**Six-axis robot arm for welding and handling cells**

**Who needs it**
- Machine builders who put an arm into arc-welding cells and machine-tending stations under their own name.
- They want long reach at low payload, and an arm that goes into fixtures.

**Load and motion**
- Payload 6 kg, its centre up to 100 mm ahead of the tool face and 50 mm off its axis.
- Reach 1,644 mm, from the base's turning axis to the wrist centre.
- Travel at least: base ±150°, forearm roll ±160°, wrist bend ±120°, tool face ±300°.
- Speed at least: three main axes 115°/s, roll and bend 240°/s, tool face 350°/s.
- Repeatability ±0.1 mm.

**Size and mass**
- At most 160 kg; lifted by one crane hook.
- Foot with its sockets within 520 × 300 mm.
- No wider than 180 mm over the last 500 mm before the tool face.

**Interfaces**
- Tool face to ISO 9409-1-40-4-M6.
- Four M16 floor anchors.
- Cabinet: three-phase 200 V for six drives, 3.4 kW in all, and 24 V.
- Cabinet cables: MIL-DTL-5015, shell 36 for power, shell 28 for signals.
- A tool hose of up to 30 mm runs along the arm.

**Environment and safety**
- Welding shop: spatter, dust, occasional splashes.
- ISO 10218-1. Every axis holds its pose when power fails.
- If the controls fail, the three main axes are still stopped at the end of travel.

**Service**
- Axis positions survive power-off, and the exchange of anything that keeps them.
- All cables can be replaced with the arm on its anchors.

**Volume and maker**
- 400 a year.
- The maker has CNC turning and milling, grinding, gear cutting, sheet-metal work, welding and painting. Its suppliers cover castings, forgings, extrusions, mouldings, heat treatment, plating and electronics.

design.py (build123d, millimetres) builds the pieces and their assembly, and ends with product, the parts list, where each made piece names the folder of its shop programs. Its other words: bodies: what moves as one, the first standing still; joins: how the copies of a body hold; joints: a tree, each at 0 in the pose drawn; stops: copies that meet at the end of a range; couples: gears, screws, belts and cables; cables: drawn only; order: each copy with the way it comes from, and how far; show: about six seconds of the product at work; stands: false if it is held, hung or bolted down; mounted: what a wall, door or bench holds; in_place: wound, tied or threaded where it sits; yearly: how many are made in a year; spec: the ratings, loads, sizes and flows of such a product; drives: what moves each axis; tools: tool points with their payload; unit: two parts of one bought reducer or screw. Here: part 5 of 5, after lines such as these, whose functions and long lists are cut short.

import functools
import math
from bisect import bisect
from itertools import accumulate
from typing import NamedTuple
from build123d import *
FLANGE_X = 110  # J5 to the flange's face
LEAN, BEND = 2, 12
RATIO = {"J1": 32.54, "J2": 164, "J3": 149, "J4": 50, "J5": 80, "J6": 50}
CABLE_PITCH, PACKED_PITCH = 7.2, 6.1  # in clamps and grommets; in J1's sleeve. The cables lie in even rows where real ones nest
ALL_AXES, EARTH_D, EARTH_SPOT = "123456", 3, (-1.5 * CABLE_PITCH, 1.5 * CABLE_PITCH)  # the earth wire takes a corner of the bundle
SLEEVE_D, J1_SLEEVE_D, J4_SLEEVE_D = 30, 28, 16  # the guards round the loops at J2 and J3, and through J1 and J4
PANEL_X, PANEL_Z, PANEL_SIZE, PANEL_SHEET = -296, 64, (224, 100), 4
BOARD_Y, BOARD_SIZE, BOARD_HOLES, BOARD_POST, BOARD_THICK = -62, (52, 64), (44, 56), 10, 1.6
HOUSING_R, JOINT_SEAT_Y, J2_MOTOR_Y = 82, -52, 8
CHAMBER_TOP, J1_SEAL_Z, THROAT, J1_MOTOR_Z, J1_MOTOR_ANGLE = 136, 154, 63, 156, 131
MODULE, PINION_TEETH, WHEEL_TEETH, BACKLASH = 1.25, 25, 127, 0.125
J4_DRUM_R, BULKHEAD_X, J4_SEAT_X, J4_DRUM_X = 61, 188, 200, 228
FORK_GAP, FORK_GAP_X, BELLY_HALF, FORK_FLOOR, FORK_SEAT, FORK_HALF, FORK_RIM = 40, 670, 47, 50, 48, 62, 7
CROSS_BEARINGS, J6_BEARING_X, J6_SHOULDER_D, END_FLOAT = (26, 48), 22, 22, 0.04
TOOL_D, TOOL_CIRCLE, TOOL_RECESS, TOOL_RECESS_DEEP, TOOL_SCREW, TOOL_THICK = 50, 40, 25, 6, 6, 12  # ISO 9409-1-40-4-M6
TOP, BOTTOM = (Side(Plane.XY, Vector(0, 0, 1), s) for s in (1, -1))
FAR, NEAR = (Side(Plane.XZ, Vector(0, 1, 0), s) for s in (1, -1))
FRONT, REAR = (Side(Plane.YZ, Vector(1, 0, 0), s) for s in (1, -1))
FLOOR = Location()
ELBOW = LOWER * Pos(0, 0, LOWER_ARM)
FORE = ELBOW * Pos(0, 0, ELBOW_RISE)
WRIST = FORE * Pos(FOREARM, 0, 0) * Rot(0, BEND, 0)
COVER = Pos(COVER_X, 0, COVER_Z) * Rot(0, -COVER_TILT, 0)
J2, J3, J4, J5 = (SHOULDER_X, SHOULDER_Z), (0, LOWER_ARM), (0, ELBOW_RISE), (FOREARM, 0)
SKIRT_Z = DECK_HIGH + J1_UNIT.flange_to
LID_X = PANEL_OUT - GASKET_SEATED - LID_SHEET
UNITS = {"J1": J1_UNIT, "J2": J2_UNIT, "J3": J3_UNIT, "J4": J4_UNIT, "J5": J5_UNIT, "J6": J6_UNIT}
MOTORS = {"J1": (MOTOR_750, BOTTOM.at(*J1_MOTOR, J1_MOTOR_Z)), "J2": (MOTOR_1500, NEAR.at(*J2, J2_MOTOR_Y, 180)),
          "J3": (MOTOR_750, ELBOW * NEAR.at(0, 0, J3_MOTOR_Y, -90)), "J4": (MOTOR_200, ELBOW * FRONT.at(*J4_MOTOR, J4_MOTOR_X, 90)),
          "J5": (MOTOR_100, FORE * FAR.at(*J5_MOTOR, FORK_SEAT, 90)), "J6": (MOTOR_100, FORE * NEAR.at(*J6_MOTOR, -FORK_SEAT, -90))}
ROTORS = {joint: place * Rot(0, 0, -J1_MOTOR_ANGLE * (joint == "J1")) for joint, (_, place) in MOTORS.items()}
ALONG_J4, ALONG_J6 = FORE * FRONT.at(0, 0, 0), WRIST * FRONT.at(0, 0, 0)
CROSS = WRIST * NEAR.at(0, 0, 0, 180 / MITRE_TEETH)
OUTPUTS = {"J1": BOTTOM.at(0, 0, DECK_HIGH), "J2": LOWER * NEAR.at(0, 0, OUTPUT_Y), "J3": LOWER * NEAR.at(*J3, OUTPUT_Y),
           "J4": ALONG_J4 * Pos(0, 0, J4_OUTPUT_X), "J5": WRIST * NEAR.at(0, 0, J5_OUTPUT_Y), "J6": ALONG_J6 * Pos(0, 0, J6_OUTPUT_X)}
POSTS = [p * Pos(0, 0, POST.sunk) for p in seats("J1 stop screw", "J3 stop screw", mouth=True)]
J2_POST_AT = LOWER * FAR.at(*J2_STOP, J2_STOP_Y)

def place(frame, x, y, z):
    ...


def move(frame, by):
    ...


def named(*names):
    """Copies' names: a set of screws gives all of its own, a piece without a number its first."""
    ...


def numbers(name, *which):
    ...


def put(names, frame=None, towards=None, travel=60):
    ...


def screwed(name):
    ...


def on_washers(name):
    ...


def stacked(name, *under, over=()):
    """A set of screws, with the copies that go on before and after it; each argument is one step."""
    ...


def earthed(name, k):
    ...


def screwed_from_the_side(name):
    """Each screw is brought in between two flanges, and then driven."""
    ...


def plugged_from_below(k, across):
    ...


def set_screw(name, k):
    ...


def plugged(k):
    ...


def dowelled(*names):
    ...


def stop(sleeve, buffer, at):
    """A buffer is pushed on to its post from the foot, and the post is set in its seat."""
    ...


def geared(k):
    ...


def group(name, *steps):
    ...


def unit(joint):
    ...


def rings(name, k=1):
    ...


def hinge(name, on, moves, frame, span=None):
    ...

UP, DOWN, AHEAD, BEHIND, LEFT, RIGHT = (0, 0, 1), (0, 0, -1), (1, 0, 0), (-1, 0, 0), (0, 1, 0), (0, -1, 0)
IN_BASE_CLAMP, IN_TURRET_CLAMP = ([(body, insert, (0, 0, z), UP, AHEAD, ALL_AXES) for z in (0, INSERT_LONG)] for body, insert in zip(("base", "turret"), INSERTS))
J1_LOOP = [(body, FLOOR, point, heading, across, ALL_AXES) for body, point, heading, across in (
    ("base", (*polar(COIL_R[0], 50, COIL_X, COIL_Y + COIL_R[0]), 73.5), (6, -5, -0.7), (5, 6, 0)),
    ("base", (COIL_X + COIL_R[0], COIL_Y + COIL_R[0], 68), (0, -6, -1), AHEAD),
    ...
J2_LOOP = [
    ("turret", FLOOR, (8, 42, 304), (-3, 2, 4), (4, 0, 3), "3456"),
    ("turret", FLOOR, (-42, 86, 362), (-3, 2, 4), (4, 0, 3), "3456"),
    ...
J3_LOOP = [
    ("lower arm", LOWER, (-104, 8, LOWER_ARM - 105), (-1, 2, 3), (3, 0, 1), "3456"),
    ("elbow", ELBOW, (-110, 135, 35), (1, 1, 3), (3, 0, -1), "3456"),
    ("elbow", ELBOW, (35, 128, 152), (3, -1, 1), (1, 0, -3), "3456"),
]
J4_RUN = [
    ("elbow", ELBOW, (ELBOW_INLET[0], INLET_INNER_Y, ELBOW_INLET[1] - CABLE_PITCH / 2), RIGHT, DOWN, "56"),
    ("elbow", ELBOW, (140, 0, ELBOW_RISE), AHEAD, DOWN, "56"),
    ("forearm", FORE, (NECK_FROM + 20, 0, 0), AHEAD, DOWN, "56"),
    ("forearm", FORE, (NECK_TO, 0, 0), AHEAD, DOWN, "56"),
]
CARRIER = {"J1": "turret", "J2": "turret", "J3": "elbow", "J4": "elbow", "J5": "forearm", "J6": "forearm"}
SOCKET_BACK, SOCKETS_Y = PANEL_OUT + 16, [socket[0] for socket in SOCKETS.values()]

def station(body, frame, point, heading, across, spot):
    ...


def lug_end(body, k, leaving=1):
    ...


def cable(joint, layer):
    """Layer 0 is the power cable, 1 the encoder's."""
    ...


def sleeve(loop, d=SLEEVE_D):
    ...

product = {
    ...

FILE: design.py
    "joints": [
        hinge("J1", "base", "turret", TOP.at(0, 0, SKIRT_Z), [-170, 170]),
        hinge("J2", "turret", "lower arm", FAR.at(*J2, JOINT_SEAT_Y), [LEAN - 90, LEAN + 150]),
        hinge("J3", "lower arm", "elbow", ELBOW * FAR.at(0, 0, JOINT_SEAT_Y), [-120, 85]),
        hinge("J4", "elbow", "forearm", FORE * FRONT.at(0, 0, J4_SEAT_X + 10), [-180, 180]),
        hinge("J5", "forearm", "wrist", WRIST * FAR.at(0, 0, 0), [-135 - BEND, 135 - BEND]),
        hinge("J6", "wrist", "flange", OUTPUTS["J6"], [-360, 360]),
        *(hinge(f"{j} rotor", CARRIER[j], f"{j} rotor", ROTORS[j]) for j in MOTORS),
        hinge("J1 input", "turret", "J1 input", TOP.at(0, 0, CHAMBER_TOP + 5)),
        hinge("J4 input", "elbow", "J4 input", FORE * FRONT.at(0, 0, BULKHEAD_X + 6)),
        hinge("J5 input", "forearm", "J5 input", FORE * FAR.at(*J5, FORK_SEAT + 5)),
        hinge("J6 input", "wrist", "J6 input", ALONG_J6 * Pos(0, 0, J6_BEARING_X + 3)),
        hinge("cross shaft", "wrist", "cross shaft", CROSS * Pos(0, 0, CROSS_BEARINGS[1])),
    ],
    "stops": [{"joint": joint, "at": at, "between": named(*pair)} for joint, at, *pair in (  # just beyond the controller's limits
        ("J1", -170.6, "Stop lever", "Stop dog"), ("J1", 170.6, "Stop lever", "Stop dog"), ("J2", -90.7, "J2 buffer", "Turret"), ("J2", 153.9, "J2 buffer", "Turret"),
        ("J3", -122.6, "Buffer-2", "Lower arm"), ("J3", 87.1, "Buffer-1", "Lower arm"))],
    "couples": [
        *({"follows": f"{j} {'rotor' if j in ('J2', 'J3') else 'input'}", "drive": j, "ratio": -RATIO[j], "between": named(unit(j)[2], unit(j)[1]), "unit": True} for j in UNITS),
        {"follows": "J1 rotor", "drive": "J1 input", "ratio": WHEEL_TEETH / PINION_TEETH, "between": named("J1 pinion", "J1 centre gear")},
        {"follows": "J4 rotor", "drive": "J4 input", "between": named("J4 motor pulley", "J4 pulley"), "belt": "J4 belt-1"},
        {"follows": "J5 rotor", "drive": "J5 input", "between": numbers("Wrist pulley", 1, 2), "belt": "J5 belt-1"},
        {"follows": "cross shaft", "drive": "J6 input", "ratio": -1, "between": numbers("Mitre gear", 1, 2)},
        # This belt passes J5, so the J6 motor also turns once for each turn of J5, which only the drive's "with" says
        {"follows": "J6 rotor", "drive": "cross shaft", "between": numbers("Wrist pulley", 3, 4), "belt": "J6 belt-1"},
    ],
    # Torques are the motor's times the ratio at 80% efficiency, or the reducer's rating where that is less; speeds need 3,900 rpm at most.
    # With the full load the controller holds the forearm to 20 rad/s2. The bearing in the neck's mouth then carries the fork, with 1.5 kN at most, and leaves J4's reducer under 100 N m of tilt.
    "drives": [{"joint": j, "by": named(f"Motor {motor}", f"Rotor {motor}"), "rated": rated, "peak": peak, "speed": speed, "brake": True, **({"with": "J5"} if j == "J6" else {})}
               for j, motor, rated, peak, speed in (("J1", "750 W-1", 314, 940, 140), ("J2", "1500 W", 412, 1029, 130), ("J3", "750 W-2", 245, 612, 135),
                                                    ("J4", "200 W", 39, 98, 270), ("J5", "100 W-1", 20, 43, 270), ("J6", "100 W-2", 7, 23, 400))],
    "tools": [{"on": "Tool flange-1", "at": place(WRIST, FLANGE_X, 0, 0), "payload_kg": 6}],

    # The cabinet is left out; its two cables end at the base's sockets. Its stop circuit takes the power off all six drives and drops the brakes.
    # Rail 1: 200 V three-phase from six drives, by the power socket and each motor's power cable: J1 and J3 4.4 A (13 A peak, 1 mm2),
    #   J2 9 A (27 A peak, 1.5 mm2), J4 1.6 A (5 A peak, 0.5 mm2), J5 and J6 1 A (3 A peak, 0.5 mm2). The cores are thin-walled ETFE.
    #   In the socket each phase of J2 has two contacts of 23 A, each of J1 and J3 two of 13 A; earth has the seventh of 23 A. That is 46 contacts of 47.
    #   Earth goes to the panel's lug and to each motor, whose flange earths its casting; a wire along the J2 loop earths the lower arm.
    # Rail 2: 24 V 3 A from the cabinet's brake relays, one pair in each power cable, 0.3 to 0.8 A a brake.
    # Rail 3: 5 V 1.2 A from the drives' encoder inputs, by the signal socket and each motor's encoder cable, with its data pair.
    #   Each encoder also reads its motor's thermal protector, and reports it on the data pair.
    # Rail 4: 3.6 V 0.2 mA from the cell on the battery board, by its lead to the signal socket and a pair in each encoder cable.
    #   The board comes out on its own lid, and its supercapacitor holds the encoders for 20 minutes while the cell is changed.
    "cables": [
        *(cable(joint, layer) for joint in MOTORS for layer in (0, 1)),
        {"d": 3, "finish": "red plastic", "through": [["base", [LID_X + 20, BOARD_Y + 14, PANEL_Z + 12], list(AHEAD)], ["base", [PANEL_X + 90, -30, PANEL_Z + 20], list(LEFT)],
                                                      ["base", [PANEL_X + 50, -12, PANEL_Z + 14], [-3, 0, -1]], ["base", [SOCKET_BACK, SOCKETS_Y[1] - 12, PANEL_Z + 6], list(BEHIND)]]},
        {"d": EARTH_D, "finish": "green plastic", "through": [lug_end("base", 0), ["base", [PANEL_X + 34, 56, PANEL_Z - 20], list(LEFT)],
                                                              ["base", [SOCKET_BACK, SOCKETS_Y[0] + 10, PANEL_Z - 10], list(BEHIND)]]},
        # The wire that bonds the lower arm to the turret starts under the hood, and is clamped with the cables.
        {"d": EARTH_D, "finish": "green plastic", "through": [lug_end("turret", 1), ["turret", [11, 45, 212], [3, 1.4, 0.3]], *(station(*s[:5], EARTH_SPOT) for s in IN_TURRET_CLAMP),
                                                              *(station(*s[:5], (-CABLE_PITCH, 9.5)) for s in J2_LOOP), lug_end("lower arm", 2, -1)]},
        sleeve(J1_LOOP, J1_SLEEVE_D), sleeve(J2_LOOP), sleeve(J3_LOOP), sleeve(J4_RUN, J4_SLEEVE_D),
    ],
    # The harness is laid in link by link, its split grommets and inserts closing round it; the order lists these without it
    # The centre gear's face is bedded in liquid gasket. The mitres' backlash is set by their shims, and is felt at the J6 shaft before its reducer goes on; they are greased before their plugs go in.
    # The J2 and J3 input gears are bolted to their motors, and turned into mesh as these go in. The neck's front screws take a ball-ended bit.
    # Zeros, with the lower arm upright and the wrist straight: a pin of 6 is pushed through base and turret, and through the lower arm into the J2 and the J3 case; at J4 to J6 two dots are lined up.
    # It is hoisted as it stands, by an eyebolt DIN 580 M12 (340 kg) in place of the eye plug, and hangs within 2 degrees of upright.
    "order": [
        put(["Base"]), screwed("Well plug"), screwed("J1 outlet plug"), *dowelled("J1 output"), put(["Port O-ring-1", "J1 rim seal"], FLOOR, UP, 100),
        *stacked("J1 stop screw", ["Stop lever"], ["Stop sleeve-1"]), put(numbers("J1 buffer", 1, 2), FLOOR, UP), screwed("Near buffer screw"), screwed("Far buffer screw"),
        group("J1 gearing", put(unit("J1")), put(["J1 lower seal"], FLOOR, DOWN), put(["J1 centre gear"], FLOOR, UP), screwed("J1 wheel screw"), put(["J1 case O-ring"], FLOOR, UP, 80)),
        group("turret", put(["Turret"]), put(["Stop dog"], FLOOR, DOWN), screwed("Dog screw"), put(["J1 tube seal"], FLOOR, DOWN, 80),
              put(["J1 seal"], FLOOR, DOWN, 80), put(rings("J1 bearing"), FLOOR, DOWN, 80), *dowelled("J1 case", "J2 case"),
              put(["@J1 gearing"], FLOOR, DOWN, 90), screwed("J1 case screw")),
        put(["@turret"], FLOOR, UP, 120), screwed("J1 output screw"), put(["J1 cable tube"], FLOOR, DOWN, 180), screwed("J1 tube screw"),
        group("J1 motor", put(["Motor 750 W-1", "Rotor 750 W-1"]), put(["Motor O-ring-1"], FLOOR, DOWN), put(["J1 pinion"], FLOOR, DOWN), put(["Pinion washer"], FLOOR, DOWN), screwed("J1 pinion screw")),
        *earthed("Turret earth screw", 2), *stacked("Turret clamp screw", ["Clamp insert-2"], ["Harness clamp-2"]),
        put(["Hood seal"], FLOOR, LEFT), put(["Harness hood"], FLOOR, LEFT), *on_washers("Hood screw"),
        put(["@J1 motor"], FLOOR, UP, 130), screwed("J1 motor screw"), *on_washers("J1 grease plug"), screwed("Dress plug"), plugged(1),
        group("cover", put(["Cover wall"]), put(["Cover top"], COVER, UP)), put(["@cover"], COVER, UP, 160), screwed("Near cover screw"), screwed("Far cover screw"),
        group("J2 gearing", put(unit("J2")[:2]), put(["J2 case O-ring"], FLOOR, LEFT, 90)), put(["@J2 gearing"], FLOOR, RIGHT, 90), screwed("J2 case screw"),
        group("J2 motor", put(["Motor 1500 W", "Rotor 1500 W"]), put(["J2 motor O-ring"], FLOOR, RIGHT), put(["J2 reducer input"], FLOOR, RIGHT), screwed("J2 gear screw")),
        put(["@J2 motor"], FLOOR, LEFT, 100), screwed("J2 motor screw"), *on_washers("J2 grease plug"), plugged(2),
        group("lower arm", put(["Lower arm"]), put(numbers("Arm grommet", 1, 2), FLOOR, LEFT), *stop("J2 stop sleeve", "J2 buffer", J2_POST_AT), screwed("J2 stop screw"),
              *dowelled("J2 output", "J3 output"), put(numbers("Port O-ring", 2, 3), FLOOR, LEFT),
              *earthed("Arm earth screw", 3), put(["Hose strap"], FLOOR, RIGHT), screwed("Front strap screw"), screwed("Rear strap screw")),
        put(["@lower arm"], FLOOR, RIGHT), screwed("J2 output screw"), *on_washers("J2 outlet plug"), put(["Shoulder cap"], FLOOR, RIGHT), screwed("Shoulder cap screw"),
        group("J3 gearing", put(unit("J3")[:2]), put(["J3 case O-ring"], FLOOR, LEFT, 130)),
        group("J3 motor", put(["Motor 750 W-2", "Rotor 750 W-2"]), put(["Motor O-ring-2"], FLOOR, RIGHT), put(["J3 reducer input"], FLOOR, RIGHT), screwed("J3 gear screw")),
        group("J4 motor", put(["Motor 200 W", "Rotor 200 W"]), put(["J4 bracket"], ELBOW, AHEAD, 80), screwed("J4 motor screw"), put(["J4 motor pulley"], ELBOW, AHEAD), set_screw("Pulley screw", 5),
              put(["Elbow hatch"], FLOOR, LEFT), *on_washers("Bracket screw")),
        group("J4 gearing", put(unit("J4")), put(["J4 pulley"], ELBOW, BEHIND), set_screw("Pulley screw", 6)), group("ring", put(["Neck ring"]), *dowelled("Neck ring", "Neck rear")),
        group("elbow", put(["Elbow housing"]), *stop("Stop sleeve-2", "Buffer-1", POSTS[1]), *stop("Stop sleeve-3", "Buffer-2", POSTS[2]), screwed("J3 stop screw"),
              *dowelled("J3 case", "J4 case"), screwed("Eye plug"), put(["@J3 gearing"], FLOOR, RIGHT, 130), screwed("J3 case screw"),
              put(["Elbow grommet"], FLOOR, LEFT), put(["@J3 motor"], FLOOR, LEFT, 140), screwed("J3 motor screw"), *on_washers("J3 grease plug"), plugged(3),
              {"put": ["@J4 motor"], "path": [move(ELBOW, (3.5, 0, 0)), move(ELBOW, (0, 120, 0))]}, screwed("Hatch screw"), *stacked("Clip screw", ["Cable clip"]),
              {"put": ["J4 belt-1"], "in_place": "threaded"}, put(["@J4 gearing"], ELBOW, AHEAD, 80), put(["@ring"], ELBOW, AHEAD), screwed("J4 case screw"), plugged(4)),
        put(["@elbow"], FLOOR, LEFT), screwed("J3 output screw"), *on_washers("J3 outlet plug"), put(["Boss cap"], FLOOR, RIGHT), screwed("Boss cap screw"),
        group("J4 shaft", put(["J4 shaft"]), *dowelled("Shaft rear", "Shaft front"), put(["J4 adapter"], FORE, BEHIND), screwed("Shaft rear screw"), *dowelled("J4 output")),
        put(["J4 cable tube"], FORE, AHEAD, 100), put(["@J4 shaft"], FORE, AHEAD), screwed("J4 output screw"),
        group("neck", put(["Neck"]), put(rings("J4 bearing"), FORE, AHEAD), put(["J4 seal"], FORE, AHEAD)), put(["@neck"], FORE, AHEAD, 240), screwed("Neck rear screw"),
        put(["Fork flange"], FORE, AHEAD), screwed("Shaft front screw"),
        group("J6 shaft", put(["J6 shaft"]), put(rings("J6 bearing"), WRIST, AHEAD), *geared(2)),
        group("trunnion", put(["Trunnion"]), put(rings("Cross bearing", 1), FLOOR, LEFT), put(["Cross shaft"], FLOOR, RIGHT, 80), put(rings("Cross bearing", 2), FLOOR, RIGHT),
              *stacked("Retainer screw", ["Bearing retainer"]), put(["Cross shaft seal"], FLOOR, LEFT), put(["Trunnion O-ring"], FLOOR, LEFT),
              *geared(1), put(["Pulley spacer"], FLOOR, RIGHT), put(["Pulley key"], CROSS, AHEAD, 12), put(["Wrist pulley-4"], FLOOR, RIGHT), set_screw("Pulley screw", 4)),
        group("J5 gearing", put(unit("J5")), put(["Wrist pulley-2"], FLOOR, LEFT), set_screw("Pulley screw", 2)),
        *(group(f"{joint} motor", put([f"Motor 100 W-{k}", f"Rotor 100 W-{k}"]), put([f"Wrist motor plate-{k}"], FLOOR, side), screwed(f"{joint} motor screw"),
                put([f"Wrist pulley-{2 * k - 1}"], FLOOR, side), set_screw("Pulley screw", 2 * k - 1)) for joint, k, side in (("J5", 1, LEFT), ("J6", 2, RIGHT))),
        group("wrist", put(["Wrist housing"]), *dowelled("J5 output", "J6 case")),
        group("nose", put(["Nose cap"]), put(["J6 seal"], WRIST, AHEAD)), group("flange", put(["Tool flange"]), *dowelled("J6 output")),
        group("forearm", put(["Fork"]), *dowelled("J5 case", "Neck front"), put(rings("J5 bearing"), FLOOR, RIGHT), put(["@wrist"], FORE, AHEAD, 100), put(["@J5 gearing"], FLOOR, LEFT),
              screwed("J5 case screw"), screwed("J5 output screw"), put(["@trunnion"], FLOOR, RIGHT, 80), screwed("Trunnion screw"),
              put(["@J6 shaft"], WRIST, AHEAD), put(["J6 spacer"], WRIST, AHEAD), put(unit("J6"), WRIST, AHEAD),
              put(["@nose"], WRIST, AHEAD), screwed("J6 case screw"), put(["@flange"], WRIST, AHEAD), screwed("J6 output screw"), screwed("Wrist outlet plug"), screwed("Wrist grease plug"),
              put(["@J5 motor"], FLOOR, LEFT, 130), *on_washers("Far plate screw"), put(["@J6 motor"], FLOOR, RIGHT, 130), *on_washers("Near plate screw"),
              {"put": ["J5 belt-1", "J6 belt-1"], "in_place": "threaded"}, put(["Neck grommet"], FORE, BEHIND)),
        put(["@forearm"], FORE, AHEAD), *screwed_from_the_side("Neck front screw"), plugged_from_below(5, 1), plugged_from_below(6, -1),
        *stacked("Belly screw", ["Belly gasket"], ["Belly cover"]), *stacked("Near belt cover screw", ["Belt cover gasket-1"], ["Near belt cover"]),
        *stacked("Far belt cover screw", ["Belt cover gasket-2"], ["Far belt cover"]), put(["Elbow cover"], FLOOR, RIGHT), screwed("Elbow cover screw"),
        put(["Floor plate"], FLOOR, DOWN), screwed("Floor screw"),
        group("panel", put(["Connector panel"]), put(["Clamp shelf"], FLOOR, AHEAD), put(["Power socket", "Signal socket"], FLOOR, BEHIND), screwed("Power socket screw"), screwed("Socket screw"), *earthed("Earth screw", 1),
              put(["Panel gasket"], FLOOR, AHEAD, 100), put(["Clamp insert-1"], FLOOR, DOWN), put(["Harness clamp-1"], FLOOR, DOWN), *on_washers("Clamp screw")),
        put(["@panel"], FLOOR, BEHIND, 110), screwed("Panel screw"),
        group("battery", put(["Battery lid"]), put(numbers("Board post", 1, 2, 3, 4), FLOOR, BEHIND), put(["Battery board"], FLOOR, AHEAD), screwed("Board screw"),
              put(["Lid gasket"], FLOOR, AHEAD)),
        put(["@battery"], FLOOR, BEHIND), *on_washers("Lid screw"),
    ],
    "show": [
        {"move": {"J1": -45, "J2": 32, "J3": 8, "J5": 40}, "seconds": 1.2},
        {"move": {"J2": 46, "J3": 14, "J5": 20, "J6": 90}, "seconds": 0.6},
        {"move": {"J1": 20, "J2": -15, "J3": -25, "J4": 110, "J5": -70, "J6": -90}, "seconds": 1.4},
        {"move": {"J1": 125, "J2": 40, "J3": 10, "J4": 0, "J5": 30, "J6": 270}, "seconds": 1.5},
        {"move": {"J1": 0, "J2": 0, "J3": 0, "J4": 0, "J5": 0, "J6": 0}, "seconds": 1.4},
    ],
    "stands": False,
    "mounted": ["Base-1"],
    "spec": {"grams": 130000, "volts": 200, "watts": 3400, "mates": [["Tool flange-1", f"PCD {TOOL_CIRCLE}"]],
             "loads": [{"on": "Tool flange-1", "newtons": 60, "way": list(DOWN), "at": place(WRIST, FLANGE_X, 0, 0)}]},
}
